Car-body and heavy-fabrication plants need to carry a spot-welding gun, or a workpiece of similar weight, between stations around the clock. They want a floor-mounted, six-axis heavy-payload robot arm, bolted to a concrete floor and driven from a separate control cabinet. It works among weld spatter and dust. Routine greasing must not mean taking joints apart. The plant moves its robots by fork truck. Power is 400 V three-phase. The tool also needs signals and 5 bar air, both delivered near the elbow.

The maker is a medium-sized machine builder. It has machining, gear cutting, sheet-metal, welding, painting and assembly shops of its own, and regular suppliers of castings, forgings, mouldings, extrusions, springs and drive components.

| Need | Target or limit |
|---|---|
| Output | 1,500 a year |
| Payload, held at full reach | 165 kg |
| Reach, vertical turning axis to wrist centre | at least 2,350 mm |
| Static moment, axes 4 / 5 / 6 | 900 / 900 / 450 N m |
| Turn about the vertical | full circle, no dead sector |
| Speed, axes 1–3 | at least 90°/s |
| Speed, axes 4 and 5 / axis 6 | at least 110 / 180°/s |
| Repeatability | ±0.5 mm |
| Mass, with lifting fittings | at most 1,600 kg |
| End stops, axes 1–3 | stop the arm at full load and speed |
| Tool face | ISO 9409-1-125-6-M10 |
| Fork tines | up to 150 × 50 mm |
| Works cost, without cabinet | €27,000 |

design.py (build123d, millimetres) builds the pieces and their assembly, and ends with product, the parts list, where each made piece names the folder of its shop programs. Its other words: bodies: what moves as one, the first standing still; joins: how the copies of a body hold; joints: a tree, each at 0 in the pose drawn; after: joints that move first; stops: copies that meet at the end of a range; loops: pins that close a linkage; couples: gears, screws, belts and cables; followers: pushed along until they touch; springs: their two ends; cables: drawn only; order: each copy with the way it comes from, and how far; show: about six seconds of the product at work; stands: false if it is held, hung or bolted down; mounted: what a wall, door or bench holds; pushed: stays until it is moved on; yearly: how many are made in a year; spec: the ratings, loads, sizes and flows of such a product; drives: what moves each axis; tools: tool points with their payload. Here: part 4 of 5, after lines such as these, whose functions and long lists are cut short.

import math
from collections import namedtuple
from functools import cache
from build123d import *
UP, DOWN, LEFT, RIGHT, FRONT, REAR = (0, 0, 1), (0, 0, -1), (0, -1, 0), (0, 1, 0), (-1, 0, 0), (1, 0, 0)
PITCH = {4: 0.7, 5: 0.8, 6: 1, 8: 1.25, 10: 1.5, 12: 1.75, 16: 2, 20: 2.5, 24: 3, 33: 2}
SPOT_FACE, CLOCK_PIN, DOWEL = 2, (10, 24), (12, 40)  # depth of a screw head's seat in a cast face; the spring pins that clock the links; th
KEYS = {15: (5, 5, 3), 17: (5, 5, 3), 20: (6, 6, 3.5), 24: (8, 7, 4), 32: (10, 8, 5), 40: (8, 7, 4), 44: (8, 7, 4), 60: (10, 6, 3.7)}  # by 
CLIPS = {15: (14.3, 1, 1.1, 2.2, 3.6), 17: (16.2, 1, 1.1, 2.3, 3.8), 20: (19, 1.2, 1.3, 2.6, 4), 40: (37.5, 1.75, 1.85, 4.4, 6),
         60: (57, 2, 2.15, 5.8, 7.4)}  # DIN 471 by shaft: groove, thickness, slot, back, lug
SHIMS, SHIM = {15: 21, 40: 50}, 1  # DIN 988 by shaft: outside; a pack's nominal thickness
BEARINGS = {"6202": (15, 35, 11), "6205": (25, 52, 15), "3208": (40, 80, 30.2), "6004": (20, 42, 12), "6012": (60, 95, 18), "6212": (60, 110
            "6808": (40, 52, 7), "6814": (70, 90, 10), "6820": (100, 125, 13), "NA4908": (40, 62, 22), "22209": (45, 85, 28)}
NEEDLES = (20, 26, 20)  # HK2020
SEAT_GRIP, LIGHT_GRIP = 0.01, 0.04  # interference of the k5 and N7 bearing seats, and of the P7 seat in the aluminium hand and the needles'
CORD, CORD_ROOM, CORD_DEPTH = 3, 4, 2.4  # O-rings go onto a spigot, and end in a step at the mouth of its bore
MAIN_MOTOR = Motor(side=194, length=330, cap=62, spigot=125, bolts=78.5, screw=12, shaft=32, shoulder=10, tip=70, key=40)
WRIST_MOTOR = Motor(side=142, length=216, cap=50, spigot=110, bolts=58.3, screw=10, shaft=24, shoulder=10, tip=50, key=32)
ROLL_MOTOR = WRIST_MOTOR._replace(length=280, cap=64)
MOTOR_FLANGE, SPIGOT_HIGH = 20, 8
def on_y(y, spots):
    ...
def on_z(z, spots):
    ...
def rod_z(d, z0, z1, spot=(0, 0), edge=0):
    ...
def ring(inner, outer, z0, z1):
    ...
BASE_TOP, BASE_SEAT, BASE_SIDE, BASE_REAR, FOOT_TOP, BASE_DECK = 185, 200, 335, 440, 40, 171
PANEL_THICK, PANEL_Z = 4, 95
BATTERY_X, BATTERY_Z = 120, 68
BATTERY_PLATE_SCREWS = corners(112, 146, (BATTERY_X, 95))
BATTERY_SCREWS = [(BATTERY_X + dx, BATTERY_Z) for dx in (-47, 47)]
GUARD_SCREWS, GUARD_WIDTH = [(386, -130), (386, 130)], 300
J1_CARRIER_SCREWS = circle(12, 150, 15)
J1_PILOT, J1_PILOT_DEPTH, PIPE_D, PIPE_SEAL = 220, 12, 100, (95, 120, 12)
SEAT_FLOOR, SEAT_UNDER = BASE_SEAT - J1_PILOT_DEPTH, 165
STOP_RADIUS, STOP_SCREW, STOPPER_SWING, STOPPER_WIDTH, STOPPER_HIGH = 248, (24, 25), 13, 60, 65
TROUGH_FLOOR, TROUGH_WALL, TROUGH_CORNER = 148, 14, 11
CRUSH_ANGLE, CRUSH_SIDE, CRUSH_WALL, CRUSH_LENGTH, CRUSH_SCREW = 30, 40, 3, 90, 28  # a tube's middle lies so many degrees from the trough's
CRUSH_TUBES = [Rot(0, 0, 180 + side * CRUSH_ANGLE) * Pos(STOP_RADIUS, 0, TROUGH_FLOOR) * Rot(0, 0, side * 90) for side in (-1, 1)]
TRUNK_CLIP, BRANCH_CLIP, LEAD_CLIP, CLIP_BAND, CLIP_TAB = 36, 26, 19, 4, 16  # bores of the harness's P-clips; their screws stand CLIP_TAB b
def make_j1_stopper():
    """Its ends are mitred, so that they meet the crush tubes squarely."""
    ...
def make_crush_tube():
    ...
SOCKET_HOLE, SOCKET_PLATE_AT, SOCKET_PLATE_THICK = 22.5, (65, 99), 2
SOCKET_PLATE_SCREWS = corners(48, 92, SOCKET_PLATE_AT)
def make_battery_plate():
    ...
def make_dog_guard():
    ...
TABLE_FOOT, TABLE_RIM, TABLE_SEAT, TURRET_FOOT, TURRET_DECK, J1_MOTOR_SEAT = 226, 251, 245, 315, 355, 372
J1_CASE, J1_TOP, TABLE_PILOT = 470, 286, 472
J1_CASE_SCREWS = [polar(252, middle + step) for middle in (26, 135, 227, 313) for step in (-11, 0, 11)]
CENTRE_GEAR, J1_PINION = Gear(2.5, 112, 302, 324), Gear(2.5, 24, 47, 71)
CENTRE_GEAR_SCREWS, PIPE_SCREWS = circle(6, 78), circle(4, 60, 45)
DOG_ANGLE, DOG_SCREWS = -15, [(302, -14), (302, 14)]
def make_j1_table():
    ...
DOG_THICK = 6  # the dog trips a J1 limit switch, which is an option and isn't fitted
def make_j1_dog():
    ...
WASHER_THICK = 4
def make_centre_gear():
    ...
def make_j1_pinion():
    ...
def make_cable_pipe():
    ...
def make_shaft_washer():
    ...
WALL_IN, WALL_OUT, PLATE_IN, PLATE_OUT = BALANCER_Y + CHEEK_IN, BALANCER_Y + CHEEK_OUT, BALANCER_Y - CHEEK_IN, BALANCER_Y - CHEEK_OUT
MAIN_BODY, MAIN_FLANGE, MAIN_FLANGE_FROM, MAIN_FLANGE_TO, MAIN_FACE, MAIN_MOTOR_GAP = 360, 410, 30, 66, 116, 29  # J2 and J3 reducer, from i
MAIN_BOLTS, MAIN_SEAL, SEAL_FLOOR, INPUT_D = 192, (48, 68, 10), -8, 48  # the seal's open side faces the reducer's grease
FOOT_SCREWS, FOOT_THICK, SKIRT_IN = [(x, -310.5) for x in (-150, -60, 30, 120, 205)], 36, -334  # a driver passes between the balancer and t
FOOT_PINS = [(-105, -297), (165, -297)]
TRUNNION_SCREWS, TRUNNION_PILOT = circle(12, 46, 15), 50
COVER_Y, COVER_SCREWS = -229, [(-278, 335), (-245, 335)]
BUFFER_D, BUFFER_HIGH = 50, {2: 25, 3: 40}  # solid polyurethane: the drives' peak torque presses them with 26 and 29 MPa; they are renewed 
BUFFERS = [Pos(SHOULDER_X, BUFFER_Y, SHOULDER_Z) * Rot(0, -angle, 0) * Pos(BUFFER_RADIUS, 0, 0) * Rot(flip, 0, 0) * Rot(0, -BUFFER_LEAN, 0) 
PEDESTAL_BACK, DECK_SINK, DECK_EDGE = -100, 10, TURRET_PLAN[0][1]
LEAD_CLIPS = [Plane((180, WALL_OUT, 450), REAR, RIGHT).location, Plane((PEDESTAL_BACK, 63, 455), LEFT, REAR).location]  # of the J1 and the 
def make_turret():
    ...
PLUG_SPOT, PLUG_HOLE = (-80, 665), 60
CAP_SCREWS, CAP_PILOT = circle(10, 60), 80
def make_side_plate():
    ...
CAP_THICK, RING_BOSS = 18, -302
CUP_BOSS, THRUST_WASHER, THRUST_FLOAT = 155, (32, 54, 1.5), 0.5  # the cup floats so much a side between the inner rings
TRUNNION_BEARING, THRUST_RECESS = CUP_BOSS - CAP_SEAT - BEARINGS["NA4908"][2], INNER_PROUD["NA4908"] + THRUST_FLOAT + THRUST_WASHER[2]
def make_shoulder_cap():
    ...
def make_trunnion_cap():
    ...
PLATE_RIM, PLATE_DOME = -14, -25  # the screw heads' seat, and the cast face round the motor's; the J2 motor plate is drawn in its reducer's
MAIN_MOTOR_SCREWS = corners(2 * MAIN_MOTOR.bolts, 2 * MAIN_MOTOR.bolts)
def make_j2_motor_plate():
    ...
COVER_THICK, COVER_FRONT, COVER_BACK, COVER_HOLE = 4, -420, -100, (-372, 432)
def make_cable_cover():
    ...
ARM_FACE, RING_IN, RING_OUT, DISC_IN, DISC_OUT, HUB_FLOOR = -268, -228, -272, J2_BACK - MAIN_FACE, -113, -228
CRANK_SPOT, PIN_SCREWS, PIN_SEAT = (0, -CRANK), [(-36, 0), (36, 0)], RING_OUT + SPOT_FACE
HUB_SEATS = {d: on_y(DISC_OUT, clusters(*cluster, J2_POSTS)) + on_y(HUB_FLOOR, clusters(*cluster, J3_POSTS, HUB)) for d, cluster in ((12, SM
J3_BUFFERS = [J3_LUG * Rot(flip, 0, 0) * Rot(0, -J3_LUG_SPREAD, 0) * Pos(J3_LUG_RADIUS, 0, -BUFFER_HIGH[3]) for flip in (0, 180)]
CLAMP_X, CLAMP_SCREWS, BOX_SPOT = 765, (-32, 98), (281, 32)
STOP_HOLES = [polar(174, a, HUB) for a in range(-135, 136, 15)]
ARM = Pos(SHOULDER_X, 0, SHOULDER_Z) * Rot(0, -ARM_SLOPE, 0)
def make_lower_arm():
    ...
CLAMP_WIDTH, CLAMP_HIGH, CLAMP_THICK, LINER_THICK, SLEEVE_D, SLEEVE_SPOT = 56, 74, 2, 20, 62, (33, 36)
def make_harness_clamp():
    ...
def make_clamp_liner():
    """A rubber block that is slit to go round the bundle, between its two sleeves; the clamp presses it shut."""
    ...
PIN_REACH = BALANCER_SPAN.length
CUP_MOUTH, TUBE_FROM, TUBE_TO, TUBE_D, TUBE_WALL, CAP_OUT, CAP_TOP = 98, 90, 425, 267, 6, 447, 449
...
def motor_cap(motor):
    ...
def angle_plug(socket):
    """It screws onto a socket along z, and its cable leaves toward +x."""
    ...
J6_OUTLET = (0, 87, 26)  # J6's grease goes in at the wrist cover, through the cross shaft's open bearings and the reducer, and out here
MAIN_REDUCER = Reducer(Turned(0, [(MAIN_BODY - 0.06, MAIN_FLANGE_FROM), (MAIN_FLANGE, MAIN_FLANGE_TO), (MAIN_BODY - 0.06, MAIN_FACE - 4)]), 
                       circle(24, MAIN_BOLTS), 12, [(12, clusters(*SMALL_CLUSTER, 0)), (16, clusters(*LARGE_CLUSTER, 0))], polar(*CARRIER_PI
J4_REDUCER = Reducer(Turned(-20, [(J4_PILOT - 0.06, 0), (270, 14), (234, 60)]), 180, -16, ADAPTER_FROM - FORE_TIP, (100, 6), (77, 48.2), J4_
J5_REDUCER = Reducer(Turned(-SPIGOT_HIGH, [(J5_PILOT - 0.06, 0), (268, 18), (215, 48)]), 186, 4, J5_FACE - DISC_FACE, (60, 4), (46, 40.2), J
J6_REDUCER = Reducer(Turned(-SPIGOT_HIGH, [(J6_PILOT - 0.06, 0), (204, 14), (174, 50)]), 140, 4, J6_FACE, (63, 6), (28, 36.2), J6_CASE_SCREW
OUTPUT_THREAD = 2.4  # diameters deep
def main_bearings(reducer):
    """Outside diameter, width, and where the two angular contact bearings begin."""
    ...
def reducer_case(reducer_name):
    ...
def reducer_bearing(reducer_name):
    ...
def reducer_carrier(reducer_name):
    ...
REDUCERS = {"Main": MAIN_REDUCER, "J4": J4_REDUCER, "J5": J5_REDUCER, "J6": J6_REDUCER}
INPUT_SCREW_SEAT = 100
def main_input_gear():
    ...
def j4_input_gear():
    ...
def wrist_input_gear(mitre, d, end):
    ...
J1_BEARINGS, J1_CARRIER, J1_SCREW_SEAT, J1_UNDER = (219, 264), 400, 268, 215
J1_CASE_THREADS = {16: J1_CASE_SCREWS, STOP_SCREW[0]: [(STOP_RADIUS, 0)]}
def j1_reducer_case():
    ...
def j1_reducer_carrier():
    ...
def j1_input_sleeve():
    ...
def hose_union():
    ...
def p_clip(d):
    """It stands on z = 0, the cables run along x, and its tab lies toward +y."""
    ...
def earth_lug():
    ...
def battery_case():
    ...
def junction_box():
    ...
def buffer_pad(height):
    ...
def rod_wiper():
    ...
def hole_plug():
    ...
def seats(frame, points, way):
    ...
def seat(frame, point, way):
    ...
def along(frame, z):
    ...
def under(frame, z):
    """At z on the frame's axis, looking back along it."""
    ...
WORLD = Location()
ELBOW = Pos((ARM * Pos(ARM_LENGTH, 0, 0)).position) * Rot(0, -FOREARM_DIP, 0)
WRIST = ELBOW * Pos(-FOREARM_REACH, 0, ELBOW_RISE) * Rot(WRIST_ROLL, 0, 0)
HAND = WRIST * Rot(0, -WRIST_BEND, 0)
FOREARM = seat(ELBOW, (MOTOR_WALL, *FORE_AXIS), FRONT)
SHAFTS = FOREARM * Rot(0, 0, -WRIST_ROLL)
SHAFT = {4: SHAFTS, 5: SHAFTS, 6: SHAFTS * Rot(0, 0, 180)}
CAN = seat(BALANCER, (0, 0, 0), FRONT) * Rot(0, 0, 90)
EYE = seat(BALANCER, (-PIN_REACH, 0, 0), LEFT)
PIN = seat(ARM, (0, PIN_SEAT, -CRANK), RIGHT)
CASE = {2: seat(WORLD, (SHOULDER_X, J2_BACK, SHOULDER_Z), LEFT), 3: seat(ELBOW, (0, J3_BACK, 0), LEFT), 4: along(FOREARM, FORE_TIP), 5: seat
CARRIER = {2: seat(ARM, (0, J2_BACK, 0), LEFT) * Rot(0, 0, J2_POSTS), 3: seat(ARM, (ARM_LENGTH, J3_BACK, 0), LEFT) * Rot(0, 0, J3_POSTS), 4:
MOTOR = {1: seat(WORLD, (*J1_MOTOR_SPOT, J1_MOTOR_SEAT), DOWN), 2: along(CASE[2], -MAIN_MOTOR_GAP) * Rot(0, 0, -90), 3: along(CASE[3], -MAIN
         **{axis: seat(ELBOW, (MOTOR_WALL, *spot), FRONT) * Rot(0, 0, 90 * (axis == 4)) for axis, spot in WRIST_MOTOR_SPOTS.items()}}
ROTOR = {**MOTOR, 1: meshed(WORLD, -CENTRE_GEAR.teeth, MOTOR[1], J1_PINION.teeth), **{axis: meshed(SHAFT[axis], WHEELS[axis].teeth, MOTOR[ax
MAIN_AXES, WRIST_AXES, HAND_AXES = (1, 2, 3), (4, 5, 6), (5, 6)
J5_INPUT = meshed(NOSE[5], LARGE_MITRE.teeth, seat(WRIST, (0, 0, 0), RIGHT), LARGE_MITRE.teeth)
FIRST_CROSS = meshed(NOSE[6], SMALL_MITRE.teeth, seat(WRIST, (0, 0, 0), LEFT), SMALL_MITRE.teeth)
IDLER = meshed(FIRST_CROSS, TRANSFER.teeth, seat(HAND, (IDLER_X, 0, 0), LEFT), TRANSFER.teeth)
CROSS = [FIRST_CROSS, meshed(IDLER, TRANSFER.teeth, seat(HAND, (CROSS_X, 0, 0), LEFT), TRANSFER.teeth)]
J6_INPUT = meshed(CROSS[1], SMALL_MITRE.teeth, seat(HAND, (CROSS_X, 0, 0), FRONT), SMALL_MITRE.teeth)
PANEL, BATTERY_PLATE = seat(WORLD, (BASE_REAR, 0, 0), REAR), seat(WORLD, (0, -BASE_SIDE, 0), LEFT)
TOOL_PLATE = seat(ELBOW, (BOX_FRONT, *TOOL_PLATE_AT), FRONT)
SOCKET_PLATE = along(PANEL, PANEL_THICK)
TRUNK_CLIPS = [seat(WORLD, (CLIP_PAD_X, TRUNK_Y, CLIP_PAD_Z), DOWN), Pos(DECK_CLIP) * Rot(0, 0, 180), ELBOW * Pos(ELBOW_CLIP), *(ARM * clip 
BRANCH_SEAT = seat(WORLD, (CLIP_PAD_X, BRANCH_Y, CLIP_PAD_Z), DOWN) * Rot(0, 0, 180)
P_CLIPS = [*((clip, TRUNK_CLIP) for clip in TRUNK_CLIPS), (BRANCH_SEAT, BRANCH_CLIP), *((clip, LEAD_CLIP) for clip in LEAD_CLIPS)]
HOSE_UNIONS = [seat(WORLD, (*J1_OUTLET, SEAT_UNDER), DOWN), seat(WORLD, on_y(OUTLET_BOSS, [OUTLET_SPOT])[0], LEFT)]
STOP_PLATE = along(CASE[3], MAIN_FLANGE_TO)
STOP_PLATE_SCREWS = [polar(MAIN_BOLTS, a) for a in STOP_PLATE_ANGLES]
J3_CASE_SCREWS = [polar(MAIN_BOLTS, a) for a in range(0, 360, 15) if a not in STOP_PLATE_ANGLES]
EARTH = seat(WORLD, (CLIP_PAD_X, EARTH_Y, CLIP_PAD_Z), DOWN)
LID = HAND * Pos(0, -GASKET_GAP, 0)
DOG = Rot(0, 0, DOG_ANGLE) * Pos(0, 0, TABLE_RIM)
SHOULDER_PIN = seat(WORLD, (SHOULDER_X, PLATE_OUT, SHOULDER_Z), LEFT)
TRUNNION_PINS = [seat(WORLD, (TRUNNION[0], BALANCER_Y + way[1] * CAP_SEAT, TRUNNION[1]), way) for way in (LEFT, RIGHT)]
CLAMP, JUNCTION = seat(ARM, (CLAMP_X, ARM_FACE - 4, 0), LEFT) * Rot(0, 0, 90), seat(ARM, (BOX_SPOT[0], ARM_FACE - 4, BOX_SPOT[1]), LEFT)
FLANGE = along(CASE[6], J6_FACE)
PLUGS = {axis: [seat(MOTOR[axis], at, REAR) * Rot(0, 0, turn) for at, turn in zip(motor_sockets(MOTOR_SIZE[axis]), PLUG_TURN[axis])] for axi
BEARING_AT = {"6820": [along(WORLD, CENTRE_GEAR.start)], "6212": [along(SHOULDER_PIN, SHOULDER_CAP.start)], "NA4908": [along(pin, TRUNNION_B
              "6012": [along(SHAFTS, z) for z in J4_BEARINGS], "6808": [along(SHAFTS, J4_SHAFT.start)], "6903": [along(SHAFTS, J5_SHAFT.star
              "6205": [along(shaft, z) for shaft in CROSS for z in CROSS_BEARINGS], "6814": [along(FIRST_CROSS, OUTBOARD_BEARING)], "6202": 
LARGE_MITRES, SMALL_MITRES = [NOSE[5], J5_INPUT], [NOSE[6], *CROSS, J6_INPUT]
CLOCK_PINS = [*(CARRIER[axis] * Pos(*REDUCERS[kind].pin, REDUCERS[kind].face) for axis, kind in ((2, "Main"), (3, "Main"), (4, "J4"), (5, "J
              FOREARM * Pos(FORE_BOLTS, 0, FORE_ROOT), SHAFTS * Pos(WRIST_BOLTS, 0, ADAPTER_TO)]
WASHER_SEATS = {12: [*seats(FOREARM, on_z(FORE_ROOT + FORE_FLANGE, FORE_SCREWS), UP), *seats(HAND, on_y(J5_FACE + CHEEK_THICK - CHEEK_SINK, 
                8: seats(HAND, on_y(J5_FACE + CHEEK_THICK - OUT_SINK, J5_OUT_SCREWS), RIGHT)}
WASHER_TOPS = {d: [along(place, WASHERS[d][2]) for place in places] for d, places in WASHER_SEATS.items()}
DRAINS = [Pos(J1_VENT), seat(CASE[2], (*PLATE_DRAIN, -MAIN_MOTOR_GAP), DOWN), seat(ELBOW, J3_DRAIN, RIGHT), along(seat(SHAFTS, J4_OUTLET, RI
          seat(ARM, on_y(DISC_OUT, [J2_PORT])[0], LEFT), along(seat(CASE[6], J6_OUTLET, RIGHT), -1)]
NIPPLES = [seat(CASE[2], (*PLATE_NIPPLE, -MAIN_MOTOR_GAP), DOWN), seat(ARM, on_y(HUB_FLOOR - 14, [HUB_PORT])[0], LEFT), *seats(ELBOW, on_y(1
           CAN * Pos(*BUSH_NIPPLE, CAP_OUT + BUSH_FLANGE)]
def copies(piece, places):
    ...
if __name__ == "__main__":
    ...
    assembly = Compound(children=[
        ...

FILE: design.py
        *copies(screw(4, 8), seats(SOCKET_PLATE, on_z(SOCKET_PLATE_THICK, SOCKET_PLATE_SCREWS), UP)),  # Socket plate screw
        BATTERY_PLATE * make_battery_plate(),  # Battery plate-1
        *copies(screw(6, 16), seats(BATTERY_PLATE, on_z(PANEL_THICK, BATTERY_PLATE_SCREWS), UP)),  # Battery plate screw
        BATTERY_PLATE * Pos(BATTERY_X, BATTERY_Z, PANEL_THICK) * battery_case(),  # Battery case-1
        *copies(screw(4, 10), seats(BATTERY_PLATE, on_z(PANEL_THICK + 5, BATTERY_SCREWS), UP)),  # Battery case screw
        *copies(p_clip(TRUNK_CLIP), TRUNK_CLIPS),  # Trunk clip
        BRANCH_SEAT * p_clip(BRANCH_CLIP),  # Branch clip-1
        *copies(p_clip(LEAD_CLIP), LEAD_CLIPS),  # Lead clip
        *copies(screw(8, 16), [clip * Pos(0, d / 2 + CLIP_TAB, 3) for clip, d in P_CLIPS]),  # Clip screw
        *copies(hose_union(), HOSE_UNIONS),  # Hose union
        EARTH * earth_lug(),  # Earth lug-1
        along(EARTH, 1.5) * screw(8, 16),  # Earth screw-1
        WORLD * make_dog_guard(),  # Dog guard-1
        *copies(screw(6, 16), seats(WORLD, on_z(BASE_TOP + PANEL_THICK, GUARD_SCREWS), UP)),  # Guard screw
        Pos(-STOP_RADIUS, 0, TROUGH_FLOOR) * make_j1_stopper(),  # J1 stopper-1
        *copies(make_crush_tube(), CRUSH_TUBES),  # Crush tube
        *copies(screw(8, 16), [tube * Pos(CRUSH_SCREW, 0, CRUSH_WALL) for tube in CRUSH_TUBES]),  # Crush tube screw
        under(Pos(STOP_RADIUS, 0), J1_UNDER) * screw(*STOP_SCREW),  # J1 stop screw-1
        along(WORLD, SEAT_FLOOR - PIPE_SEAL[2]) * lip_seal(*PIPE_SEAL),  # Pipe seal-1
        along(WORLD, BASE_SEAT - CORD_DEPTH) * o_ring(J1_PILOT),  # J1 O ring-1
        WORLD * j1_reducer_carrier(),  # J1 reducer carrier-1
        WORLD * j1_reducer_case(),  # J1 reducer case-1
        *copies(built(ring(J1_CARRIER - 7.95, 440, 0, 18)), [along(WORLD, z) for z in J1_BEARINGS]),  # J1 reducer bearing
        WORLD * j1_input_sleeve(),  # J1 reducer input-1
        *copies(screw(16, 90), seats(WORLD, on_z(J1_SCREW_SEAT, J1_CARRIER_SCREWS), UP)),  # J1 carrier screw
        WORLD * make_centre_gear(),  # Centre gear-1
        *copies(screw(8, 25), seats(WORLD, on_z(CENTRE_GEAR.end - 9, CENTRE_GEAR_SCREWS), UP)),  # Centre gear screw
        WORLD * make_j1_table(),  # J1 table-1
        DOG * make_j1_dog(),  # J1 dog-1
        *copies(screw(10, 20), seats(DOG, on_z(DOG_THICK, DOG_SCREWS), UP)),  # Dog screw
        WORLD * make_turret(),  # Turret-1
        *copies(screw(16, 130), seats(WORLD, on_z(TURRET_DECK - DECK_SINK, J1_CASE_SCREWS), UP)),  # Turret screw
        WORLD * make_cable_pipe(),  # Cable pipe-1
        *copies(screw(6, 25), seats(WORLD, on_z(TURRET_DECK, PIPE_SCREWS), UP)),  # Pipe screw
        *copies(buffer_pad(BUFFER_HIGH[2]), BUFFERS),  # J2 buffer
        *copies(buffer_pad(BUFFER_HIGH[3]), [ARM * buffer for buffer in J3_BUFFERS]),  # J3 buffer
        *copies(reducer_case("Main"), [CASE[2], CASE[3]]),  # Main reducer case
        *copies(reducer_carrier("Main"), [CARRIER[2], CARRIER[3]]),  # Main reducer carrier
        *copies(reducer_bearing("Main"), [along(CASE[axis], z) for axis in (2, 3) for z in main_bearings(MAIN_REDUCER)[2]]),  # Main reducer bearing
        *copies(main_input_gear(), [ROTOR[2], ROTOR[3]]),  # Main reducer input
        *copies(screw(8, 50), [along(ROTOR[axis], INPUT_SCREW_SEAT) for axis in (2, 3)]),  # Input gear screw
        *copies(o_ring(MAIN_BODY), [under(CASE[axis], MAIN_FLANGE_FROM) for axis in (2, 3)]),  # Reducer O ring
        *copies(lip_seal(*MAIN_SEAL), [along(CASE[axis], SEAL_FLOOR - MAIN_SEAL[2]) for axis in (2, 3)]),  # Input seal
        CASE[2] * make_j2_motor_plate(),  # J2 motor plate-1
        *copies(screw(12, 100), seats(CASE[2], on_z(PLATE_RIM, MAIN_REDUCER.bolts), DOWN)),  # J2 case screw
        ARM * make_lower_arm(),  # Lower arm-1
        *copies(screw(12, 60), [along(place, -SPOT_FACE) for place in seats(ARM, HUB_SEATS[12], LEFT)]),  # Hub screw
        *copies(screw(16, 70), [along(place, -SPOT_FACE) for place in seats(ARM, HUB_SEATS[16], LEFT)]),  # Post screw
        *copies(spring_pin(*CLOCK_PIN), [along(place, -CLOCK_PIN[1] / 2) for place in CLOCK_PINS]),  # Clocking pin
        *copies(screw(12, 16), seats(ARM, on_y(RING_OUT + 10, STOP_HOLES), LEFT)),  # Stop hole screw
        CLAMP * make_harness_clamp(),  # Harness clamp-1
        CLAMP * Pos(0, LINER_THICK / 2, 0) * Rot(90, 0, 0) * make_clamp_liner(),  # Clamp liner-1
        JUNCTION * junction_box(),  # Junction box-1
        *copies(screw(6, 16), [CLAMP * Pos(x, 0, CLAMP_THICK) for x in CLAMP_SCREWS] + [JUNCTION * Pos(-31, dz, 3) for dz in (14, 40)]),  # Arm fitting screw
        WORLD * make_side_plate(),  # Side plate-1
        *copies(screw(16, 60), seats(WORLD, on_z(TURRET_DECK + FOOT_THICK, FOOT_SCREWS), UP)),  # Foot screw
        *copies(spring_pin(12, 40), seats(WORLD, on_z(TURRET_DECK - 18, FOOT_PINS), UP)),  # Spring pin
        SHOULDER_PIN * make_shoulder_cap(),  # Shoulder cap-1
        *copies(screw(12, 30), seats(SHOULDER_PIN, on_z(CAP_THICK - 7, CAP_SCREWS), UP)),  # Shoulder cap screw
        *copies(make_trunnion_cap(), TRUNNION_PINS),  # Trunnion cap
        *copies(screw(6, 25), [pin * Pos(*spot, CAP_THICK - 4) for pin in TRUNNION_PINS for spot in TRUNNION_SCREWS]),  # Trunnion screw
        seat(WORLD, on_y(PLATE_OUT, [PLUG_SPOT])[0], LEFT) * hole_plug(),  # Hole plug-1
        WORLD * make_cable_cover(),  # Cable cover-1
        *copies(screw(6, 16), seats(WORLD, on_y(COVER_Y - COVER_THICK, [*COVER_SCREWS, COVER_HOLE]), LEFT)),  # Cover screw
        seat(WORLD, on_y(COVER_Y, [COVER_HOLE])[0], RIGHT) * nut(6, 10, 5.2),  # Cover nut-1
        EYE * make_rod_end(),  # Rod end-1
        along(EYE, EYE_CLIP) * bore_clip(85),  # Rod end circlip-1
        PIN * make_crank_pin(),  # Crank pin-1
        PIN * make_crank_spacer(),  # Crank spacer-1
        *copies(screw(8, 20), seats(PIN, on_z(-PIN_FLANGE, PIN_SCREWS), DOWN)),  # Crank pin screw
        CAN * make_balancer_cup(),  # Balancer cup-1
        *copies(built(ring(*THRUST_WASHER[:2], 0, THRUST_WASHER[2])), [along(pin, TRUNNION_BEARING - THRUST_RECESS) for pin in TRUNNION_PINS]),  # Thrust washer
        CAN * make_balancer_tube(),  # Balancer tube-1
        CAN * make_balancer_front_cap(),  # Balancer front cap-1
        CAN * make_guide_bush(),  # Guide bush-1
        along(CAN, CAP_OUT + BUSH_FLANGE - WIPER[2]) * rod_wiper(),  # Rod wiper-1
        under(CAN, CUP_END) * set_screw(20, 14),  # Jack plug-1
        *copies(screw(5, 12), seats(CAN, on_z(CAP_OUT + BUSH_FLANGE, BUSH_SCREWS), UP)),  # Bush screw
        *copies(built(rod_z(20, -400, 0)), seats(CAN, on_z(CUP_MOUTH - 30 + 400, TIE_RODS), UP)),  # Tie rod
        *copies(nut(20, 30, 18), seats(CAN, on_z(CAP_OUT, TIE_RODS), UP)),  # Tie rod nut
        along(CAN, PISTON_FACE) * make_piston_rod(),  # Piston rod-1
        along(CAN, PISTON_FACE) * make_piston(),  # Piston-1
        under(CAN, PISTON_FACE + PISTON.start) * nut(ROD_THREAD, 50, 28.7),  # Piston nut-1
        under(CAN, PIN_REACH - EYE_SHANK) * nut(ROD_THREAD, 50, 16.5),  # Rod nut-1
        along(CAN, PISTON_FACE) * make_outer_spring(),  # Outer spring-1
        along(CAN, PISTON_FACE + SPRING_STEP[1]) * make_inner_spring(),  # Inner spring-1
        ELBOW * make_elbow_casing(),  # Elbow casing-1
        *copies(screw(12, 60), seats(STOP_PLATE, on_z(0, J3_CASE_SCREWS), UP)),  # J3 case screw
        STOP_PLATE * make_j3_stop_plate(),  # J3 stop plate-1
        *copies(screw(12, 100), seats(STOP_PLATE, on_z(STOP_PLATE_THICK, STOP_PLATE_SCREWS), UP)),  # Stop plate screw
        seat(ELBOW, (0, DUCT_FACE + DUCT_LINER, 0), LEFT) * make_duct_liner(),  # Duct liner-1
        seat(ELBOW, (0, CASING_RIGHT + 5 + LEAD_GUARD_THICK, 0), LEFT) * make_lead_guard(),  # Lead guard-1
        *copies(screw(6, 10), seats(ELBOW, on_y(CASING_RIGHT + 5 + LEAD_GUARD_THICK, LEAD_GUARD_SCREWS), RIGHT)),  # Lead guard screw
        TOOL_PLATE * make_tool_plate(),  # Tool plate-1
        *copies(screw(6, 16), seats(TOOL_PLATE, on_z(PANEL_THICK, TOOL_PLATE_SCREWS), UP)),  # Tool plate screw
        FOREARM * make_forearm(),  # Forearm-1
        under(FOREARM, FORE_ROOT) * o_ring(FORE_PILOT),  # Forearm O ring-1
        *copies(screw(12, 45), WASHER_TOPS[12][:len(FORE_SCREWS)]),  # Forearm screw
        *copies(washer(12), WASHER_SEATS[12]),  # Large washer
        *copies(washer(8), WASHER_SEATS[8]),  # Small washer
        under(FOREARM, J4_BEARINGS[0]) * bore_clip(95),  # J4 bearing circlip-1
        along(FOREARM, J4_SEAL_AT) * lip_seal(J4_SEAL[0] - TRACK_GRIND, *J4_SEAL[1:]),  # J4 seal-1
        SHAFT[4] * make_j4_shaft(),  # J4 shaft-1
        along(SHAFTS, J4_TIP - TUBE_SEAL[2]) * lip_seal(J5_TUBE - TRACK_GRIND, *TUBE_SEAL[1:]),  # Tube seal-1
        SHAFT[4] * make_j4_wheel(),  # J4 wheel-1
        ROTOR[4] * make_j4_pinion(),  # J4 pinion-1
        under(SHAFT[4], WHEELS[4].start) * circlip(WHEEL_SEATS[4]),  # J4 circlip-1
        SHAFT[5] * make_j5_shaft(),  # J5 shaft-1
        SHAFT[5] * make_j5_shaft_end(),  # J5 shaft end-1
        along(SHAFT[5], J5_SHAFT.keyways[1][1]) * key(J5_SOCKET, 28),  # J5 end key-1
        *copies(set_screw(8, 8), [seat(SHAFT[5], cut.points[0], cut.way) for cut in J5_END_CUTS]),  # J5 end screw
        along(SHAFTS, NEEDLES_AT) * needle_bearing(),  # Needle bearing-1
        under(SHAFT[5], J6_NOSE_BEARING) * bore_clip(42),  # J6 bearing circlip-1
        under(SHAFT[6], J6_NOSE_BEARING) * circlip(20),  # J6 end circlip-1
        SHAFT[5] * make_j5_wheel(),  # J5 wheel-1
        ROTOR[5] * make_j5_pinion(),  # J5 pinion-1
        under(SHAFT[5], WHEELS[5].start) * circlip(WHEEL_SEATS[5]),  # J5 circlip-1
        SHAFT[6] * make_j6_shaft(),  # J6 shaft-1
        SHAFT[6] * make_j6_shaft_end(),  # J6 shaft end-1
        SHAFT[6] * make_j6_wheel(),  # J6 wheel-1
        ROTOR[6] * make_j6_pinion(),  # J6 pinion-1
        under(SHAFT[6], WHEELS[6].start) * circlip(WHEEL_SEATS[6]),  # J6 circlip-1
        *copies(key(60, 40), [along(SHAFT[4], z) for _, z, _ in J4_SHAFT.keyways]),  # J4 key
        *copies(key(LARGE_MITRE.seat, 18), [along(SHAFT[5], J5_SHAFT.keyways[0][1]), *[along(place, LARGE_MITRE.key[0]) for place in LARGE_MITRES]]),  # J5 key
        along(SHAFT[6], J6_SHAFT.keyways[0][1]) * key(WHEEL_SEATS[6], 20),  # J6 key-1
        *copies(key(SMALL_MITRE.seat, 22), [along(place, SMALL_MITRE.key[0]) for place in SMALL_MITRES]),  # Mitre key
        *copies(key(20, 16), [along(shaft, CROSS_SHAFT.keyways[1][1]) for shaft in CROSS]),  # Transfer key
        CASE[4] * reducer_case("J4"),  # J4 reducer case-1
        CARRIER[4] * reducer_carrier("J4"),  # J4 reducer carrier-1
        *copies(reducer_bearing("J4"), [along(CASE[4], z) for z in main_bearings(J4_REDUCER)[2]]),  # J4 reducer bearing
        CASE[5] * reducer_case("J5"),  # J5 reducer case-1
        CARRIER[5] * reducer_carrier("J5"),  # J5 reducer carrier-1

        *copies(reducer_bearing("J5"), [along(CASE[5], z) for z in main_bearings(J5_REDUCER)[2]]),  # J5 reducer bearing
        CASE[6] * reducer_case("J6"),  # J6 reducer case-1
        CARRIER[6] * reducer_carrier("J6"),  # J6 reducer carrier-1
        *copies(reducer_bearing("J6"), [along(CASE[6], z) for z in main_bearings(J6_REDUCER)[2]]),  # J6 reducer bearing
        SHAFT[4] * j4_input_gear(),  # J4 reducer input-1
        J5_INPUT * wrist_input_gear(LARGE_MITRE, 45.9, 112),  # J5 reducer input-1
        J6_INPUT * wrist_input_gear(SMALL_MITRE, 27.9, 80),  # J6 reducer input-1
        under(CASE[4], 0) * o_ring(J4_PILOT),  # J4 O ring-1
        under(CASE[5], 0) * o_ring(J5_PILOT),  # J5 O ring-1
        under(CASE[6], 0) * o_ring(J6_PILOT),  # J6 O ring-1
        along(SHAFTS, ADAPTER_TO) * o_ring(CARTRIDGE_D),  # Cartridge O ring-1
        *copies(screw(10, 30), seats(CASE[4], on_z(14, J4_CASE_SCREWS), UP)),  # J4 case screw
        *copies(screw(8, 35), seats(CASE[5], on_z(18, J5_CASE_SCREWS), UP)),  # J5 case screw
        *copies(screw(8, 30), seats(CASE[6], on_z(14, J6_CASE_SCREWS), UP)),  # J6 case screw
        SHAFTS * make_j4_adapter(),  # J4 adapter-1
        under(SHAFTS, ADAPTER_ROOM + ADAPTER_SEAL[2]) * lip_seal(J5_TUBE - TRACK_GRIND, *ADAPTER_SEAL[1:]),  # Adapter seal-1
        along(SHAFTS, ADAPTER_TO - CORD_DEPTH) * o_ring(CARTRIDGE_FLANGE),  # Adapter O ring-1
        *copies(screw(10, 50), seats(SHAFTS, on_z(ADAPTER_TO - 16, ADAPTER_SCREWS), UP)),  # Adapter screw
        SHAFTS * make_pinion_cartridge(),  # Pinion cartridge-1
        along(SHAFTS, CARTRIDGE_CLIP) * bore_clip(80),  # Cartridge circlip-1
        WRIST * make_wrist_body(),  # Wrist body-1
        *copies(screw(10, 35), seats(SHAFTS, on_z(ADAPTER_TO + WRIST_FLANGE, WRIST_SCREWS), UP)),  # Wrist screw
        *copies(mitre_gear(LARGE_MITRE), LARGE_MITRES),  # Large mitre gear
        *copies(mitre_gear(SMALL_MITRE), SMALL_MITRES),  # Small mitre gear
        *copies(shim(LARGE_MITRE.seat), [along(place, z) for place in LARGE_MITRES for z in (LARGE_MITRE.back, LARGE_MITRE.front - SHIM)]),  # Large mitre shim
        *copies(shim(SMALL_MITRE.seat), [along(place, z) for place in SMALL_MITRES for z in (SMALL_MITRE.back, SMALL_MITRE.front - SHIM)]),  # Small mitre shim
        *copies(circlip(LARGE_MITRE.seat), [under(place, LARGE_MITRE.front - SHIM) for place in LARGE_MITRES]),  # Large mitre circlip
        *copies(circlip(SMALL_MITRE.seat), [under(place, SMALL_MITRE.front - SHIM) for place in SMALL_MITRES]),  # Small mitre circlip
        *copies(bore_clip(52), [along(shaft, BEARING_TOP) for shaft in CROSS]),  # Cross bearing circlip
        along(FIRST_CROSS, BEARING_TOP) * bore_clip(90),  # Outboard circlip-1
        seat(HAND, (0, GEAR_SIDE, 0), LEFT) * lip_seal(*OUTBOARD_SEAL),  # Outboard seal-1
        under(IDLER, IDLER_BEARING) * bore_clip(35),  # Idler bearing circlip-1
        *copies(make_cross_shaft(), CROSS),  # Cross shaft
        *copies(make_transfer_gear(), CROSS),  # Transfer gear
        *copies(circlip(20), [along(shaft, TRANSFER.end) for shaft in CROSS]),  # Transfer circlip
        IDLER * make_idler_gear(),  # Idler gear-1
        IDLER * make_idler_pin(),  # Idler pin-1
        along(IDLER, IDLER_BEARING + BEARINGS["6202"][2]) * circlip(15),  # Idler circlip-1
        HAND * make_wrist_housing(),  # Wrist housing-1
        HAND * make_wrist_cheek(),  # Wrist cheek-1
        seat(HAND, (0, COVER_SEAT, 0), LEFT) * make_wrist_gasket(),  # Wrist gasket-1
        LID * make_wrist_cover(),  # Wrist cover-1
        *copies(screw(8, 30), WASHER_TOPS[8]),  # J5 output screw
        *copies(screw(12, 35), WASHER_TOPS[12][len(FORE_SCREWS):]),  # Cheek screw
        *copies(dowel(*DOWEL), seats(HAND, on_y(J5_FACE + DOWEL_IN_CHEEK, CHEEK_DOWELS), LEFT)),  # Dowel
        *copies(screw(6, 16), seats(LID, on_y(COVER_SEAT - LID_THICK + 6, LID_SCREWS), LEFT)),  # Wrist cover screw
        *copies(set_screw(16, 10), seats(LID, on_y(COVER_SEAT - LID_THICK + 1, LID_PLUGS), LEFT)),  # Grease plug
        seat(HAND, (0, J5_FACE + CHEEK_THICK - PLUG_SINK, 0), RIGHT) * set_screw(12, 12),  # Cheek plug-1
        *copies(set_screw(12, 12), DRAINS),  # Drain plug
        FLANGE * make_tool_flange(),  # Tool flange-1
        *copies(screw(10, 30), seats(FLANGE, on_z(FLANGE_THICK - TOOL_SINK, TOOL_SCREWS), UP)),  # Flange screw
        *copies(motor_housing(MAIN_MOTOR), [MOTOR[axis] for axis in MAIN_AXES]),  # Main motor housing
        *copies(motor_stator(MAIN_MOTOR), [MOTOR[axis] for axis in MAIN_AXES]),  # Main motor stator
        *copies(motor_brake(MAIN_MOTOR), [MOTOR[axis] for axis in MAIN_AXES]),  # Main motor brake
        *copies(motor_encoder(MAIN_MOTOR), [MOTOR[axis] for axis in MAIN_AXES]),  # Main motor encoder
        *copies(motor_cap(MAIN_MOTOR), [MOTOR[axis] for axis in MAIN_AXES]),  # Main motor cap
        *copies(motor_rotor(MAIN_MOTOR), [ROTOR[axis] for axis in MAIN_AXES]),  # Main motor rotor
        *copies(motor_bearing(MAIN_MOTOR), [along(MOTOR[axis], z) for axis in MAIN_AXES for z in (-22, 4 - MAIN_MOTOR.length)]),  # Main motor bearing
        *copies(key(MAIN_MOTOR.shaft, MAIN_MOTOR.key), [along(ROTOR[axis], MAIN_MOTOR.tip - 4 - MAIN_MOTOR.key) for axis in MAIN_AXES]),  # Main motor key
        *copies(o_ring(MAIN_MOTOR.spigot), [MOTOR[axis] for axis in MAIN_AXES]),  # Main motor O ring
        *copies(screw(12, 35), [place for axis in MAIN_AXES for place in seats(MOTOR[axis], on_z(-MOTOR_FLANGE, MAIN_MOTOR_SCREWS), DOWN)]),  # Main motor screw
        *copies(motor_housing(WRIST_MOTOR), [MOTOR[axis] for axis in HAND_AXES]),  # Wrist motor housing
        *copies(motor_housing(ROLL_MOTOR), [MOTOR[4]]),  # Roll motor housing
        *copies(motor_stator(WRIST_MOTOR), [MOTOR[axis] for axis in HAND_AXES]),  # Wrist motor stator
        *copies(motor_stator(ROLL_MOTOR), [MOTOR[4]]),  # Roll motor stator
        *copies(motor_brake(WRIST_MOTOR), [MOTOR[axis] for axis in HAND_AXES]),  # Wrist motor brake
        *copies(motor_brake(ROLL_MOTOR), [MOTOR[4]]),  # Roll motor brake
        *copies(motor_encoder(WRIST_MOTOR), [MOTOR[axis] for axis in HAND_AXES]),  # Wrist motor encoder
        *copies(motor_encoder(ROLL_MOTOR), [MOTOR[4]]),  # Roll motor encoder
        *copies(motor_cap(WRIST_MOTOR), [MOTOR[axis] for axis in HAND_AXES]),  # Wrist motor cap
        *copies(motor_cap(ROLL_MOTOR), [MOTOR[4]]),  # Roll motor cap
        *copies(motor_rotor(WRIST_MOTOR), [ROTOR[axis] for axis in HAND_AXES]),  # Wrist motor rotor
        *copies(motor_rotor(ROLL_MOTOR), [ROTOR[4]]),  # Roll motor rotor
        *copies(motor_bearing(WRIST_MOTOR), [along(MOTOR[axis], z) for axis in HAND_AXES for z in (-22, 4 - WRIST_MOTOR.length)]),  # Wrist motor bearing
        *copies(motor_bearing(ROLL_MOTOR), [along(MOTOR[4], z) for z in (-22, 4 - ROLL_MOTOR.length)]),  # Roll motor bearing
        *copies(key(WRIST_MOTOR.shaft, WRIST_MOTOR.key), [along(ROTOR[axis], WRIST_MOTOR.tip - 4 - WRIST_MOTOR.key) for axis in WRIST_AXES]),  # Wrist motor key
        *copies(o_ring(WRIST_MOTOR.spigot), [MOTOR[axis] for axis in WRIST_AXES]),  # Wrist motor O ring
        *copies(screw(10, 35), [place for axis in WRIST_AXES for place in seats(MOTOR[axis], on_z(-MOTOR_FLANGE, WRIST_MOTOR_SCREWS), DOWN)]),  # Wrist motor screw
        ROTOR[1] * make_j1_pinion(),  # J1 pinion-1
        *copies(make_shaft_washer(), [along(ROTOR[axis], gear.end) for axis, gear in ((1, J1_PINION), *PINIONS.items())]),  # Shaft washer
        *copies(screw(8, 25), [along(ROTOR[1], J1_PINION.end + WASHER_THICK)]),  # J1 pinion screw
        *copies(screw(8, 80), [along(ROTOR[4], PINIONS[4].end + WASHER_THICK)]),  # J4 pinion screw
        *copies(screw(8, 50), [along(ROTOR[5], PINIONS[5].end + WASHER_THICK)]),  # J5 pinion screw
        *copies(screw(8, 25), [along(ROTOR[6], PINIONS[6].end + WASHER_THICK)]),  # J6 pinion screw
        *copies(angle_plug(POWER_SOCKET), [plugs[0] for plugs in PLUGS.values()]),  # Power plug
        *copies(angle_plug(SIGNAL_SOCKET), [plugs[1] for plugs in PLUGS.values()]),  # Brake plug
        *copies(angle_plug(SIGNAL_SOCKET), [plugs[2] for plugs in PLUGS.values()]),  # Encoder plug
        *copies(grease_nipple(), NIPPLES),  # Grease nipple
        *copies(inner_ring("6820"), BEARING_AT["6820"]),  # Bearing 6820 inner
        *copies(outer_ring("6820"), BEARING_AT["6820"]),  # Bearing 6820 outer
        *copies(inner_ring("6212"), BEARING_AT["6212"]),  # Bearing 6212 inner
        *copies(outer_ring("6212"), BEARING_AT["6212"]),  # Bearing 6212 outer
        *copies(inner_ring("NA4908"), BEARING_AT["NA4908"]),  # Bearing NA4908 inner
        *copies(outer_ring("NA4908"), BEARING_AT["NA4908"]),  # Bearing NA4908 outer
        *copies(inner_ring("22209"), BEARING_AT["22209"]),  # Bearing 22209 inner
        *copies(outer_ring("22209"), BEARING_AT["22209"]),  # Bearing 22209 outer
        *copies(inner_ring("6012"), BEARING_AT["6012"]),  # Bearing 6012 inner
        *copies(outer_ring("6012"), BEARING_AT["6012"]),  # Bearing 6012 outer
        *copies(inner_ring("6808"), BEARING_AT["6808"]),  # Bearing 6808 inner
        *copies(outer_ring("6808"), BEARING_AT["6808"]),  # Bearing 6808 outer
        *copies(inner_ring("6903"), BEARING_AT["6903"]),  # Bearing 6903 inner
        *copies(outer_ring("6903"), BEARING_AT["6903"]),  # Bearing 6903 outer
        *copies(inner_ring("3208"), BEARING_AT["3208"]),  # Bearing 3208 inner
        *copies(outer_ring("3208"), BEARING_AT["3208"]),  # Bearing 3208 outer
        *copies(inner_ring("6205"), BEARING_AT["6205"]),  # Bearing 6205 inner
        *copies(outer_ring("6205"), BEARING_AT["6205"]),  # Bearing 6205 outer
        *copies(inner_ring("6004"), BEARING_AT["6004"]),  # Bearing 6004 inner
        *copies(outer_ring("6004"), BEARING_AT["6004"]),  # Bearing 6004 outer
        *copies(inner_ring("6814"), BEARING_AT["6814"]),  # Bearing 6814 inner
        *copies(outer_ring("6814", LIGHT_GRIP), BEARING_AT["6814"]),  # Bearing 6814 outer
        *copies(inner_ring("6202"), BEARING_AT["6202"]),  # Bearing 6202 inner
        *copies(outer_ring("6202"), BEARING_AT["6202"]),  # Bearing 6202 outer
    ])


# ---------------------------------------------------------------- the product
YELLOW, BLACK, GREY_IRON, DUCTILE, LIGHT, STEEL, GEAR_STEEL, SHAFT_STEEL = "#f5c400 paint", "#26262a paint", "cast iron", "ductile iron", "aluminium A356", "mild steel S235", "case-hardening steel 16MnCr5", "alloy steel 42CrMo4"
MADE = {
    (GREY_IRON, BLACK): ["Base"], (GREY_IRON, YELLOW): ["J1 table", "J2 motor plate"],
    (DUCTILE, YELLOW): ["Turret", "Side plate", "Lower arm", "Balancer cup", "Balancer front cap", "Wrist body"], (DUCTILE, BLACK): ["Rod end"],
    (LIGHT, YELLOW): ["Elbow casing", "Forearm", "Wrist housing", "Wrist cheek", "Wrist cover"], ("aluminium 6061-T6", YELLOW): ["J4 adapter"],
    ("structural steel S355", BLACK): ["Fork bar"], ("structural steel S355", "blackened steel"): ["J1 stopper"], ("structural steel S355", YELLOW): ["J3 stop plate"], ("rubber NBR", "black rubber"): ["Wrist gasket", "Clamp liner", "Duct liner"],
    (STEEL, BLACK): ["Fork pocket", "Connector panel", "Socket plate", "Battery plate", "Dog guard", "Balancer tube", "Crush tube"], (STEEL, YELLOW): ["J1 dog", "Cable cover", "Harness clamp", "Tool plate", "Lead guard"],
    ("steel C45", "blackened steel"): ["Shoulder cap", "Trunnion cap", "Cable pipe", "Piston", "Pinion cartridge", "Shaft washer", "Idler pin", "Crank spacer"],
    (SHAFT_STEEL, "blackened steel"): ["Tool flange", "Crank pin"], (SHAFT_STEEL, "steel"): ["J4 shaft", "J5 shaft", "J5 shaft end", "J6 shaft", "Cross shaft", "Piston rod"],
    (GEAR_STEEL, "steel"): ["Centre gear", "J1 pinion", "J4 pinion", "J5 pinion", "J6 pinion", "J4 wheel", "J5 wheel", "J6 wheel", "Transfer gear", "Idler gear", "J6 shaft end"],
    ("phosphor bronze", "bronze"): ["Guide bush"], ("spring steel", "blackened steel"): ["Outer spring", "Inner spring"]}
# Screws are class 12.9 and go in with threadlocker, as do the nuts. Those that bear on aluminium or go into it are tightened only as class 8.8: M8 to 25, M10 to 50 and M12 to 85 N m,
# the J3 motor's to 60 N m. The tie rods' nuts take only 50 N m, which the front cap's lugs bear.
SCREWS = {"Clip screw": "M8x16", "Earth screw": "M8x16", "Bush screw": "M5x12", "Fork screw": "M16x45", "Panel screw": "M6x16", "Connector screw": "M4x10", "Battery plate screw": "M6x16", "Battery case screw": "M4x10", "Guard screw": "M6x16",
          "J1 carrier screw": "M16x90", "Centre gear screw": "M8x25", "Dog screw": "M10x20", "Turret screw": "M16x130", "Pipe screw": "M6x25", "Input gear screw": "M8x50",
          "J2 case screw": "M12x100", "Hub screw": "M12x60", "Post screw": "M16x70", "Stop hole screw": "M12x16", "Arm fitting screw": "M6x16", "Foot screw": "M16x60",
          "Shoulder cap screw": "M12x30", "Trunnion screw": "M6x25", "Cover screw": "M6x16", "Crank pin screw": "M8x20", "J3 case screw": "M12x60", "Tool plate screw": "M6x16",
          "Forearm screw": "M12x45", "J4 case screw": "M10x30", "J5 case screw": "M8x35", "J6 case screw": "M8x30", "Adapter screw": "M10x50", "Wrist screw": "M10x35",
          "J5 output screw": "M8x30", "Cheek screw": "M12x35", "Wrist cover screw": "M6x16", "Flange screw": "M10x30", "Main motor screw": "M12x35", "Wrist motor screw": "M10x35",
          "J1 pinion screw": "M8x25", "J4 pinion screw": "M8x80", "J5 pinion screw": "M8x50", "J6 pinion screw": "M8x25", "Socket plate screw": "M4x8", "Crush tube screw": "M8x16", "Stop plate screw": "M12x100",
          "Lead guard screw": "M6x10"}
# Bearings that stand in the open or in a dry room are sealed.
BEARING_KINDS = {**{name: (f"ball bearing {name}", grams) for name, grams in (("6202", 45), ("6205", 130), ("6820", 310), ("6004", 69), ("6814", 130))},
                 **{name: (f"ball bearing {name}-2RS", grams) for name, grams in (("6012", 420), ("6212", 780), ("6903", 18), ("6808", 33))},
                 "3208": ("double-row angular contact ball bearing 3208-2RS", 590), "NA4908": ("needle roller bearing NA4908-2RS, inner ring 23 wide,", 250), "22209": ("spherical roller bearing BS2-2209-2RS", 660)}
J1_RATIO, MAIN_RATIO, WRIST_RATIOS = 41, 225, {4: 51, 5: 61, 6: 57}


def bought(name, grams, finish="steel", material="steel", **more):
    return {"bought": name, "grams": grams, "finish": finish, "material": material, **more}


def thread(d, start, end, male=False, pitch=None):
    return {"male": male, "d": d, "pitch": pitch or PITCH[d], "from": list(start), "to": list(end)}


def threads_in(d, spots, z0, z1):
    return [thread(d, (*spot, z0), (*spot, z1)) for spot in spots]


def socket_thread(d, at):
    return thread(d, (at[0] + 2, *at[1:]), (at[0] + SOCKET_HIGH, *at[1:]), True, 1.5)


def motor_pieces(kind, motor, name, kilograms):
    power, brake, encoder = motor_sockets(motor)
    share = lambda part: round(1000 * kilograms * part)
    return {f"{kind} motor housing": bought(name, share(0.2), "#1b1b1f paint", "aluminium", threads=[socket_thread(POWER_SOCKET, power), socket_thread(SIGNAL_SOCKET, brake)]),
            f"{kind} motor stator": bought(name, share(0.42), "copper"), f"{kind} motor rotor": bought(name, share(0.22), threads=threads_in(8, [(0, 0)], motor.tip, motor.tip - 24)),
            f"{kind} motor brake": bought(name, share(0.11)), f"{kind} motor bearing": bought(name, share(0.01)), f"{kind} motor encoder": bought(name, share(0.015), "black plastic", "plastic"),
            f"{kind} motor cap": bought(name, share(0.015), "#c0202e plastic", "plastic", threads=[socket_thread(SIGNAL_SOCKET, encoder)])}


def motor_face_pieces(kind, motor):
    return {f"{kind} motor key": bought(f"parallel key DIN 6885 A {KEYS[motor.shaft][0]}x{KEYS[motor.shaft][1]}x{motor.key}", motor.key // 2),
            f"{kind} motor O ring": bought(f"O-ring {motor.spigot}x{CORD} NBR", 4, "black rubber", "rubber NBR")}


def reducer_pieces(kind, name, case, carrier, bearing, gear):
    reducer = REDUCERS[kind]
    return {f"{kind} reducer case": bought(name, case, "blackened steel"), f"{kind} reducer bearing": bought(name, bearing), f"{kind} reducer input": bought(name, gear),
            f"{kind} reducer carrier": bought(name, carrier, "blackened steel", threads=[t for d, spots in reducer.outputs for t in threads_in(d, spots, reducer.face, reducer.face - OUTPUT_THREAD * d)])}


J1_UNIT = f"hollow cycloidal reducer RV-C type, 4900 N m, {J1_RATIO}:1"  # a flat unit, built to order for this base; its mass is that of its four pieces together
PIECES = {
    **{name: {"folder": name.lower().replace(" ", "_"), "material": material, "finish": finish} for (material, finish), names in MADE.items() for name in names},
    **{name: {"bought": f"ISO4762 {size}", "finish": "blackened steel"} for name, size in SCREWS.items()},
    **{f"Bearing {name} {side}": bought(f"{kind} {'x'.join(map(str, BEARINGS[name]))}", round(grams * share)) for name, (kind, grams) in BEARING_KINDS.items() for side, share in (("inner", 0.66), ("outer", 0.32))},
    **motor_pieces("Main", MAIN_MOTOR, "AC servo motor 400 V 4.5 kW, 30 N m and 20 A at stall, 75 N m peak, 4000 rpm, with 90 V brake and absolute encoder", 28),
    **motor_pieces("Roll", ROLL_MOTOR, "AC servo motor 400 V 2.7 kW, 11 N m and 7.5 A at stall, 28 N m peak, 4000 rpm, with 90 V brake and absolute encoder", 15),
    **motor_pieces("Wrist", WRIST_MOTOR, "AC servo motor 400 V 2.2 kW, 8 N m and 5.5 A at stall, 20 N m peak, 4000 rpm, with 90 V brake and absolute encoder", 11),
    **motor_face_pieces("Main", MAIN_MOTOR), **motor_face_pieces("Wrist", WRIST_MOTOR),
    **reducer_pieces("Main", f"cycloidal reducer RV-E type, 5400 N m, {MAIN_RATIO}:1", 17000, 33000, 2500, 1000),
    **reducer_pieces("J4", f"hollow cycloidal reducer, 1200 N m, {WRIST_RATIOS[4]}:1", 6000, 8000, 700, 1000),
    **reducer_pieces("J5", f"cycloidal reducer, 1150 N m, {WRIST_RATIOS[5]}:1", 4500, 7000, 400, 900),
    **reducer_pieces("J6", f"cycloidal reducer, 650 N m, {WRIST_RATIOS[6]}:1", 3200, 4000, 250, 200),
    "J1 reducer case": bought(J1_UNIT, 29000, "blackened steel", threads=[t for d, spots in J1_CASE_THREADS.items() for t in threads_in(d, spots, TABLE_SEAT, J1_UNDER)]), "J1 reducer carrier": bought(J1_UNIT, 50000, "blackened steel"),
    "J1 reducer bearing": bought(J1_UNIT, 3500), "J1 reducer input": bought(J1_UNIT, 5000, threads=threads_in(8, CENTRE_GEAR_SCREWS, CENTRE_GEAR.start, J1_TOP + 2)),
    **{f"{name} mitre gear": bought(f"precision mitre gear, module {MITRE_MODULE}, {mitre.teeth} teeth, hardened and lapped, bored {mitre.seat} with keyway", grams) for name, mitre, grams in (("Large", LARGE_MITRE, 420), ("Small", SMALL_MITRE, 140))},
    **{f"{name} mitre shim": bought(f"shim rings DIN 988 {d}x{SHIMS[d]}, pack of {SHIM} mm", round(d / 8, 1)) for name, d in (("Large", LARGE_MITRE.seat), ("Small", SMALL_MITRE.seat))},
    "J1 stop screw": bought("socket head cap screw M{}x{}, class 12.9".format(*STOP_SCREW), 220, "blackened steel", threads=[thread(STOP_SCREW[0], (0, 0, 0), (0, 0, -STOP_SCREW[1]), True)]),
    "Needle bearing": bought("drawn cup needle bearing HK2020, {}x{}x{}".format(*NEEDLES), 24), "J5 end screw": {"bought": "ISO4026 M8x8", "finish": "blackened steel"},
    "Large washer": bought("hardened washer ISO 7089 M12, 300 HV", 6, "blackened steel"), "Small washer": bought("hardened washer ISO 7092 M8, 300 HV", 1.5, "blackened steel"),
    "Clocking pin": bought("spring pin ISO 8752 {}x{}".format(*CLOCK_PIN), 9, "blackened steel"), "Dowel": bought("hardened dowel pin ISO 8734 {} m6 x {}".format(*DOWEL), 35),
    **{f"{name} key": bought(f"parallel key DIN 6885 A {size}", grams) for name, size, grams in (("J4", "10x6x40", 18), ("J5", "8x7x18", 7), ("J5 end", "8x7x28", 11), ("J6", "5x5x20", 4), ("Mitre", "5x5x22", 4), ("Transfer", "6x6x16", 4))},
    **{f"{name} circlip": bought(f"external circlip DIN 471 {d}x{CLIPS[d][1]}", round(d * d / 290, 1), "blackened spring steel", "spring steel")
       for name, d in (("J4", 60), ("J5", 40), ("J6", 17), ("Transfer", 20), ("Idler", 15), ("Large mitre", LARGE_MITRE.seat), ("Small mitre", SMALL_MITRE.seat), ("J6 end", 20))},
    **{f"{name} circlip": bought(kind, grams, "blackened spring steel", "spring steel")
       for name, kind, grams in (("Cross bearing", "internal circlip DIN 472 52x2", 8), ("Idler bearing", "internal circlip DIN 472 35x1.5", 3.5), ("Rod end", "internal circlip DIN 472 85x3", 25), ("Outboard", "internal circlip, plain snap ring SB 90x2", 15),
                                 ("J4 bearing", "internal circlip DIN 472 95x3", 35), ("J6 bearing", "internal circlip DIN 472 42x1.75", 5.4), ("Cartridge", "internal circlip DIN 472 80x2.5", 22))},
    **{f"{name} O ring": bought(f"O-ring {d}x{CORD} NBR", d // 35, "black rubber", "rubber NBR") for name, d in (("J1", J1_PILOT), ("Reducer", MAIN_BODY), ("Forearm", FORE_PILOT), ("J4", J4_PILOT), ("J5", J5_PILOT), ("J6", J6_PILOT), ("Cartridge", CARTRIDGE_D), ("Adapter", CARTRIDGE_FLANGE))},
    "J4 seal": bought("rotary shaft seal 65x85x10 NBR", 36, "black rubber", "rubber NBR"), "Thrust washer": bought("PTFE-lined thrust washer 32x54x1.5", 16),
    **{f"{name} seal": bought("rotary shaft seal {}x{}x{} NBR".format(*size), grams, "black rubber", "rubber NBR") for name, size, grams in (("Tube", TUBE_SEAL, 10), ("Adapter", ADAPTER_SEAL, 18), ("Outboard", OUTBOARD_SEAL, 24))},
    "Pipe seal": bought("rotary shaft seal 95x120x12 NBR", 60, "black rubber", "rubber NBR"), "Input seal": bought("rotary shaft seal 48x68x10 NBR", 28, "black rubber", "rubber NBR"),
    **{name: bought(f"right-angle circular plug, {kind}", 6 * d, "#33382c paint", "aluminium", threads=[thread(d, (0, 0, 2), (0, 0, SOCKET_HIGH), pitch=1.5)])
       for name, kind, d in (("Power plug", "4 poles 500 V 63 A", POWER_SOCKET), ("Brake plug", "2 poles", SIGNAL_SOCKET), ("Encoder plug", "10 poles", SIGNAL_SOCKET))},
    "Panel connector": bought("rectangular connector size 16B, bulkhead housing with two latches", 260, "#9a9ca0 paint", "aluminium"),
    "Round socket": bought("circular panel socket M22x1.5", 45, "nickel", "brass", threads=[thread(22, (0, 0, 0), (0, 0, -14), True, 1.5)]),
    "Air union": bought("push-in bulkhead union M22x1.5 for 8 mm hose", 50, "nickel", "brass", threads=[thread(22, (0, 0, 0), (0, 0, -14), True, 1.5)]),
    **{f"{name} clip": bought(f"rubber-lined P-clip DIN 3016 {d}x20", d, "blackened steel") for name, d in (("Trunk", TRUNK_CLIP), ("Branch", BRANCH_CLIP), ("Lead", LEAD_CLIP))},
    "Hose union": bought("push-in fitting M12 for 8 mm hose", 22, "nickel", "brass", threads=[thread(12, (0, 0, 0), (0, 0, -8), True)]), "Rod wiper": bought("rod wiper 40x48x4 NBR", 3, "black rubber", "rubber NBR"),
    "Earth lug": bought("crimp ring terminal 6 mm2 M8", 3, "tin", "copper"),
    "Socket nut": bought("lock nut M22x1.5", 9, "nickel", "brass", threads=[thread(22, (0, 0, 0), (0, 0, 5), pitch=1.5)]),

    "Battery case": bought("panel battery case for four alkaline D cells, 6 V, with 0.5 A fuse", 750, "black plastic", "plastic"), "Junction box": bought("sealed junction box 62x68x30", 150, "#d8d0c0 plastic", "plastic"),
    **{f"J{axis} buffer": bought(f"polyurethane buffer {BUFFER_D}x{height} M10, 95 Shore A", 50 + round(2.3 * height), "black rubber", "TPU", threads=[thread(10, (0, 0, 0), (0, 0, -14), True)]) for axis, height in BUFFER_HIGH.items()},
    "Jack plug": bought("socket plug M20x14", 24, "zinc steel", threads=[thread(20, (0, 0, 0), (0, 0, -14), True)]), "Hole plug": bought("ribbed rubber blanking plug 60", 30, "black rubber", "rubber EPDM"),
    "Spring pin": bought("spring pin ISO 8752 12x40", 22, "blackened steel"), "Grease nipple": bought("grease nipple DIN 71412 A M6", 2, "zinc steel", threads=[thread(6, (0, 0, 0), (0, 0, -5.5), True)]),
    "Tie rod": {"bought": "ROD M20x400", "finish": "blackened steel"}, "Tie rod nut": {"bought": "ISO4032 M20", "finish": "blackened steel"}, "Cover nut": {"bought": "ISO4032 M6", "finish": "blackened steel"},
    **{name: bought(f"{kind} M33x2", round(10 * height), "blackened steel", threads=[thread(ROD_THREAD, (0, 0, 0), (0, 0, height))])
       for name, kind, height in (("Piston nut", "hexagon nut ISO 8673", 28.7), ("Rod nut", "thin hexagon nut ISO 8675", 16.5))},
    "Drain plug": bought("socket plug M12x12", 7, "zinc steel", threads=[thread(12, (0, 0, 0), (0, 0, -12), True)]),
    "Grease plug": bought("socket plug M16x10", 11, "zinc steel", threads=[thread(16, (0, 0, 0), (0, 0, -10), True)]), "Cheek plug": bought("socket plug M12x12", 7, "zinc steel", threads=[thread(12, (0, 0, 0), (0, 0, -12), True)])}
PIECES["Piston rod"]["threads"] = [thread(ROD_THREAD, (0, 0, z0), (0, 0, z1), True) for z0, z1 in PISTON_ROD.threads]
PIECES["Balancer cup"]["threads"] = threads_in(20, TIE_RODS, CUP_MOUTH, CUP_MOUTH - 34) + threads_in(20, [(0, 0)], CUP_END, CUP_FLOOR)
PIECES["J6 reducer case"]["threads"] = [thread(12, J6_OUTLET, (0, J6_REDUCER.carrier / 2 + 1, J6_OUTLET[2]))]
PIECES["Rod end"]["threads"] = [thread(ROD_THREAD, (EYE_SHANK, 0, 0), (EYE_SHANK - 38, 0, 0))]


def nos(name, last, first=1):
    return [f"{name}-{k}" for k in range(first, last + 1)]


def one(*names):
    return [name if "-" in name else f"{name}-1" for name in names]


def bearing(name, k=1):
    return [f"Bearing {name} inner-{k}", f"Bearing {name} outer-{k}"]


def toward(frame, way=UP):
    return list((frame * Pos(way)).position - frame.position)


def put(names, frame, way, travel):
    return {"put": one(names) if isinstance(names, str) and names[0] != "@" else [names] if isinstance(names, str) else names, "from": toward(frame, way), "travel": travel}


def side_in(frame, spots, *names):
    """A ring of screws, or of washers and screws, that come in from the side, behind something wider."""
    return [{"put": [f"{name}-{k}"], "path": [toward(frame, (0, 0, 55)), toward(frame, (*spot, 0))]} for k, spot in enumerate(spots, 1) for name in names]


def group(name, first, *steps):
    return {"group": name, "steps": [{"put": first}, *steps]}


def motor_name(axis):
    return ("Main", axis) if axis in MAIN_AXES else ("Wrist", axis - 4) if axis in HAND_AXES else ("Roll", 1)


def face_name(axis):
    """The three wrist motors share their key, O-ring and screws."""
    return ("Main", axis) if axis in MAIN_AXES else ("Wrist", axis - 3)


def motor_case(axis):
    kind, k = motor_name(axis)
    return [f"{kind} motor {part}-{k}" for part in ("housing", "stator", "brake", "encoder", "cap")] + nos(f"{kind} motor bearing", 2 * k, 2 * k - 1)


def motor_fittings(axis):
    kind, k = face_name(axis)
    return [f"{kind} motor O ring-{k}"], nos(f"{kind} motor screw", 4 * k, 4 * k - 3), [f"{lead} plug-{axis}" for lead in ("Power", "Brake", "Encoder")]


def motor_shaft(axis):
    """Rotor, key, and what the shaft carries."""
    kind, k = motor_name(axis)
    carried = [f"Main reducer input-{axis - 1}", f"Input gear screw-{axis - 1}"] if axis in (2, 3) else [f"J{axis} pinion-1", f"Shaft washer-{max(axis - 2, 1)}", f"J{axis} pinion screw-1"]
    return [f"{kind} motor rotor-{k}", "{} motor key-{}".format(*face_name(axis)), *carried]


def motor_steps(axis):
    (rotor, shaft_key, *carried), (seal, screws, plugs) = motor_shaft(axis), motor_fittings(axis)
    return [group(f"J{axis} motor", [*motor_case(axis), rotor], put([shaft_key], ROTOR[axis], REAR, 30), *[put([name], ROTOR[axis], UP, 110) for name in carried], put(seal, MOTOR[axis], UP, 140)),
            put(f"@J{axis} motor", MOTOR[axis], DOWN, 200), put(screws, MOTOR[axis], DOWN, 360), put(plugs, MOTOR[axis], REAR, 16)]


def reducer_unit(kind, k=1):
    return [f"{kind} reducer case-{k}", *nos(f"{kind} reducer bearing", 2 * k, 2 * k - 1), f"{kind} reducer carrier-{k}"]


def mitre_set(size, k):
    return [f"{size} mitre shim-{2 * k - 1}", f"{size} mitre gear-{k}", f"{size} mitre shim-{2 * k}", f"{size} mitre circlip-{k}"]


def mitre_steps(size, k, key_name, frame):
    """Shims, key, gear, shims and circlip; the key is brought in along the shaft and dropped into its keyway."""
    first, *rest = (put([name], frame, DOWN, 50) for name in mitre_set(size, k))
    depth = KEYS[(LARGE_MITRE if size == "Large" else SMALL_MITRE).seat][2]
    return [first, {"put": [key_name], "path": [toward(frame, (depth + 0.2, 0, 0)), toward(frame, (0, 0, -40))]}, *rest]


def cross_shaft_steps(k):
    frame = CROSS[k - 1]
    return [group(f"cross shaft {k}", [f"Cross shaft-{k}"], put(bearing("6205", 2 * k - 1), frame, DOWN, 60), put(bearing("6205", 2 * k), frame, UP, 60),
                  *mitre_steps("Small", k + 1, f"Mitre key-{k + 1}", frame), put([f"Transfer key-{k}"], frame, REAR, 20)),
            put(f"@cross shaft {k}", frame, UP, 130), put([f"Cross bearing circlip-{k}"], frame, UP, 50)]


def wheel_steps(axis):
    return [put(f"J{axis} key", SHAFT[axis], REAR, 30), put(f"J{axis} wheel", SHAFTS, DOWN, 90), put(f"J{axis} circlip", SHAFTS, DOWN, 20)]


def clocked(k):
    return put([f"Clocking pin-{k}"], CLOCK_PINS[k - 1], UP, 30)


ORDER = [
    {"put": ["Base-1"]}, put(one("Trunk clip", "Branch clip", "Earth lug", "Hose union"), WORLD, DOWN, 160), put(one("Clip screw", "Clip screw-6", "Earth screw"), WORLD, DOWN, 160),
    {"put": ["Hose union-2"], "path": [[0, -20, 0], [0, 0, -120]]}, put(["Drain plug-5"], WORLD, RIGHT, 20),
    *[step for k in range(1, 5) for step in (group(f"fork {k}", [f"Fork bar-{k}"], put([f"Fork pocket-{k}"], WORLD, UP, 40)), put(f"@fork {k}", WORLD, UP, 60))], put(nos("Fork screw", 8), WORLD, UP, 60),
    group("panel", ["Connector panel-1"], put(nos("Panel connector", 4), PANEL, UP, 50), put(nos("Connector screw", 16), PANEL, UP, 50),
          group("sockets", ["Socket plate-1"], put(one("Round socket", "Air union"), PANEL, UP, 50), put(nos("Socket nut", 2), PANEL, DOWN, 30)), put("@sockets", PANEL, UP, 50), put(nos("Socket plate screw", 4), PANEL, UP, 50)),
    put("@panel", PANEL, UP, 50), put(nos("Panel screw", 5), PANEL, UP, 30),
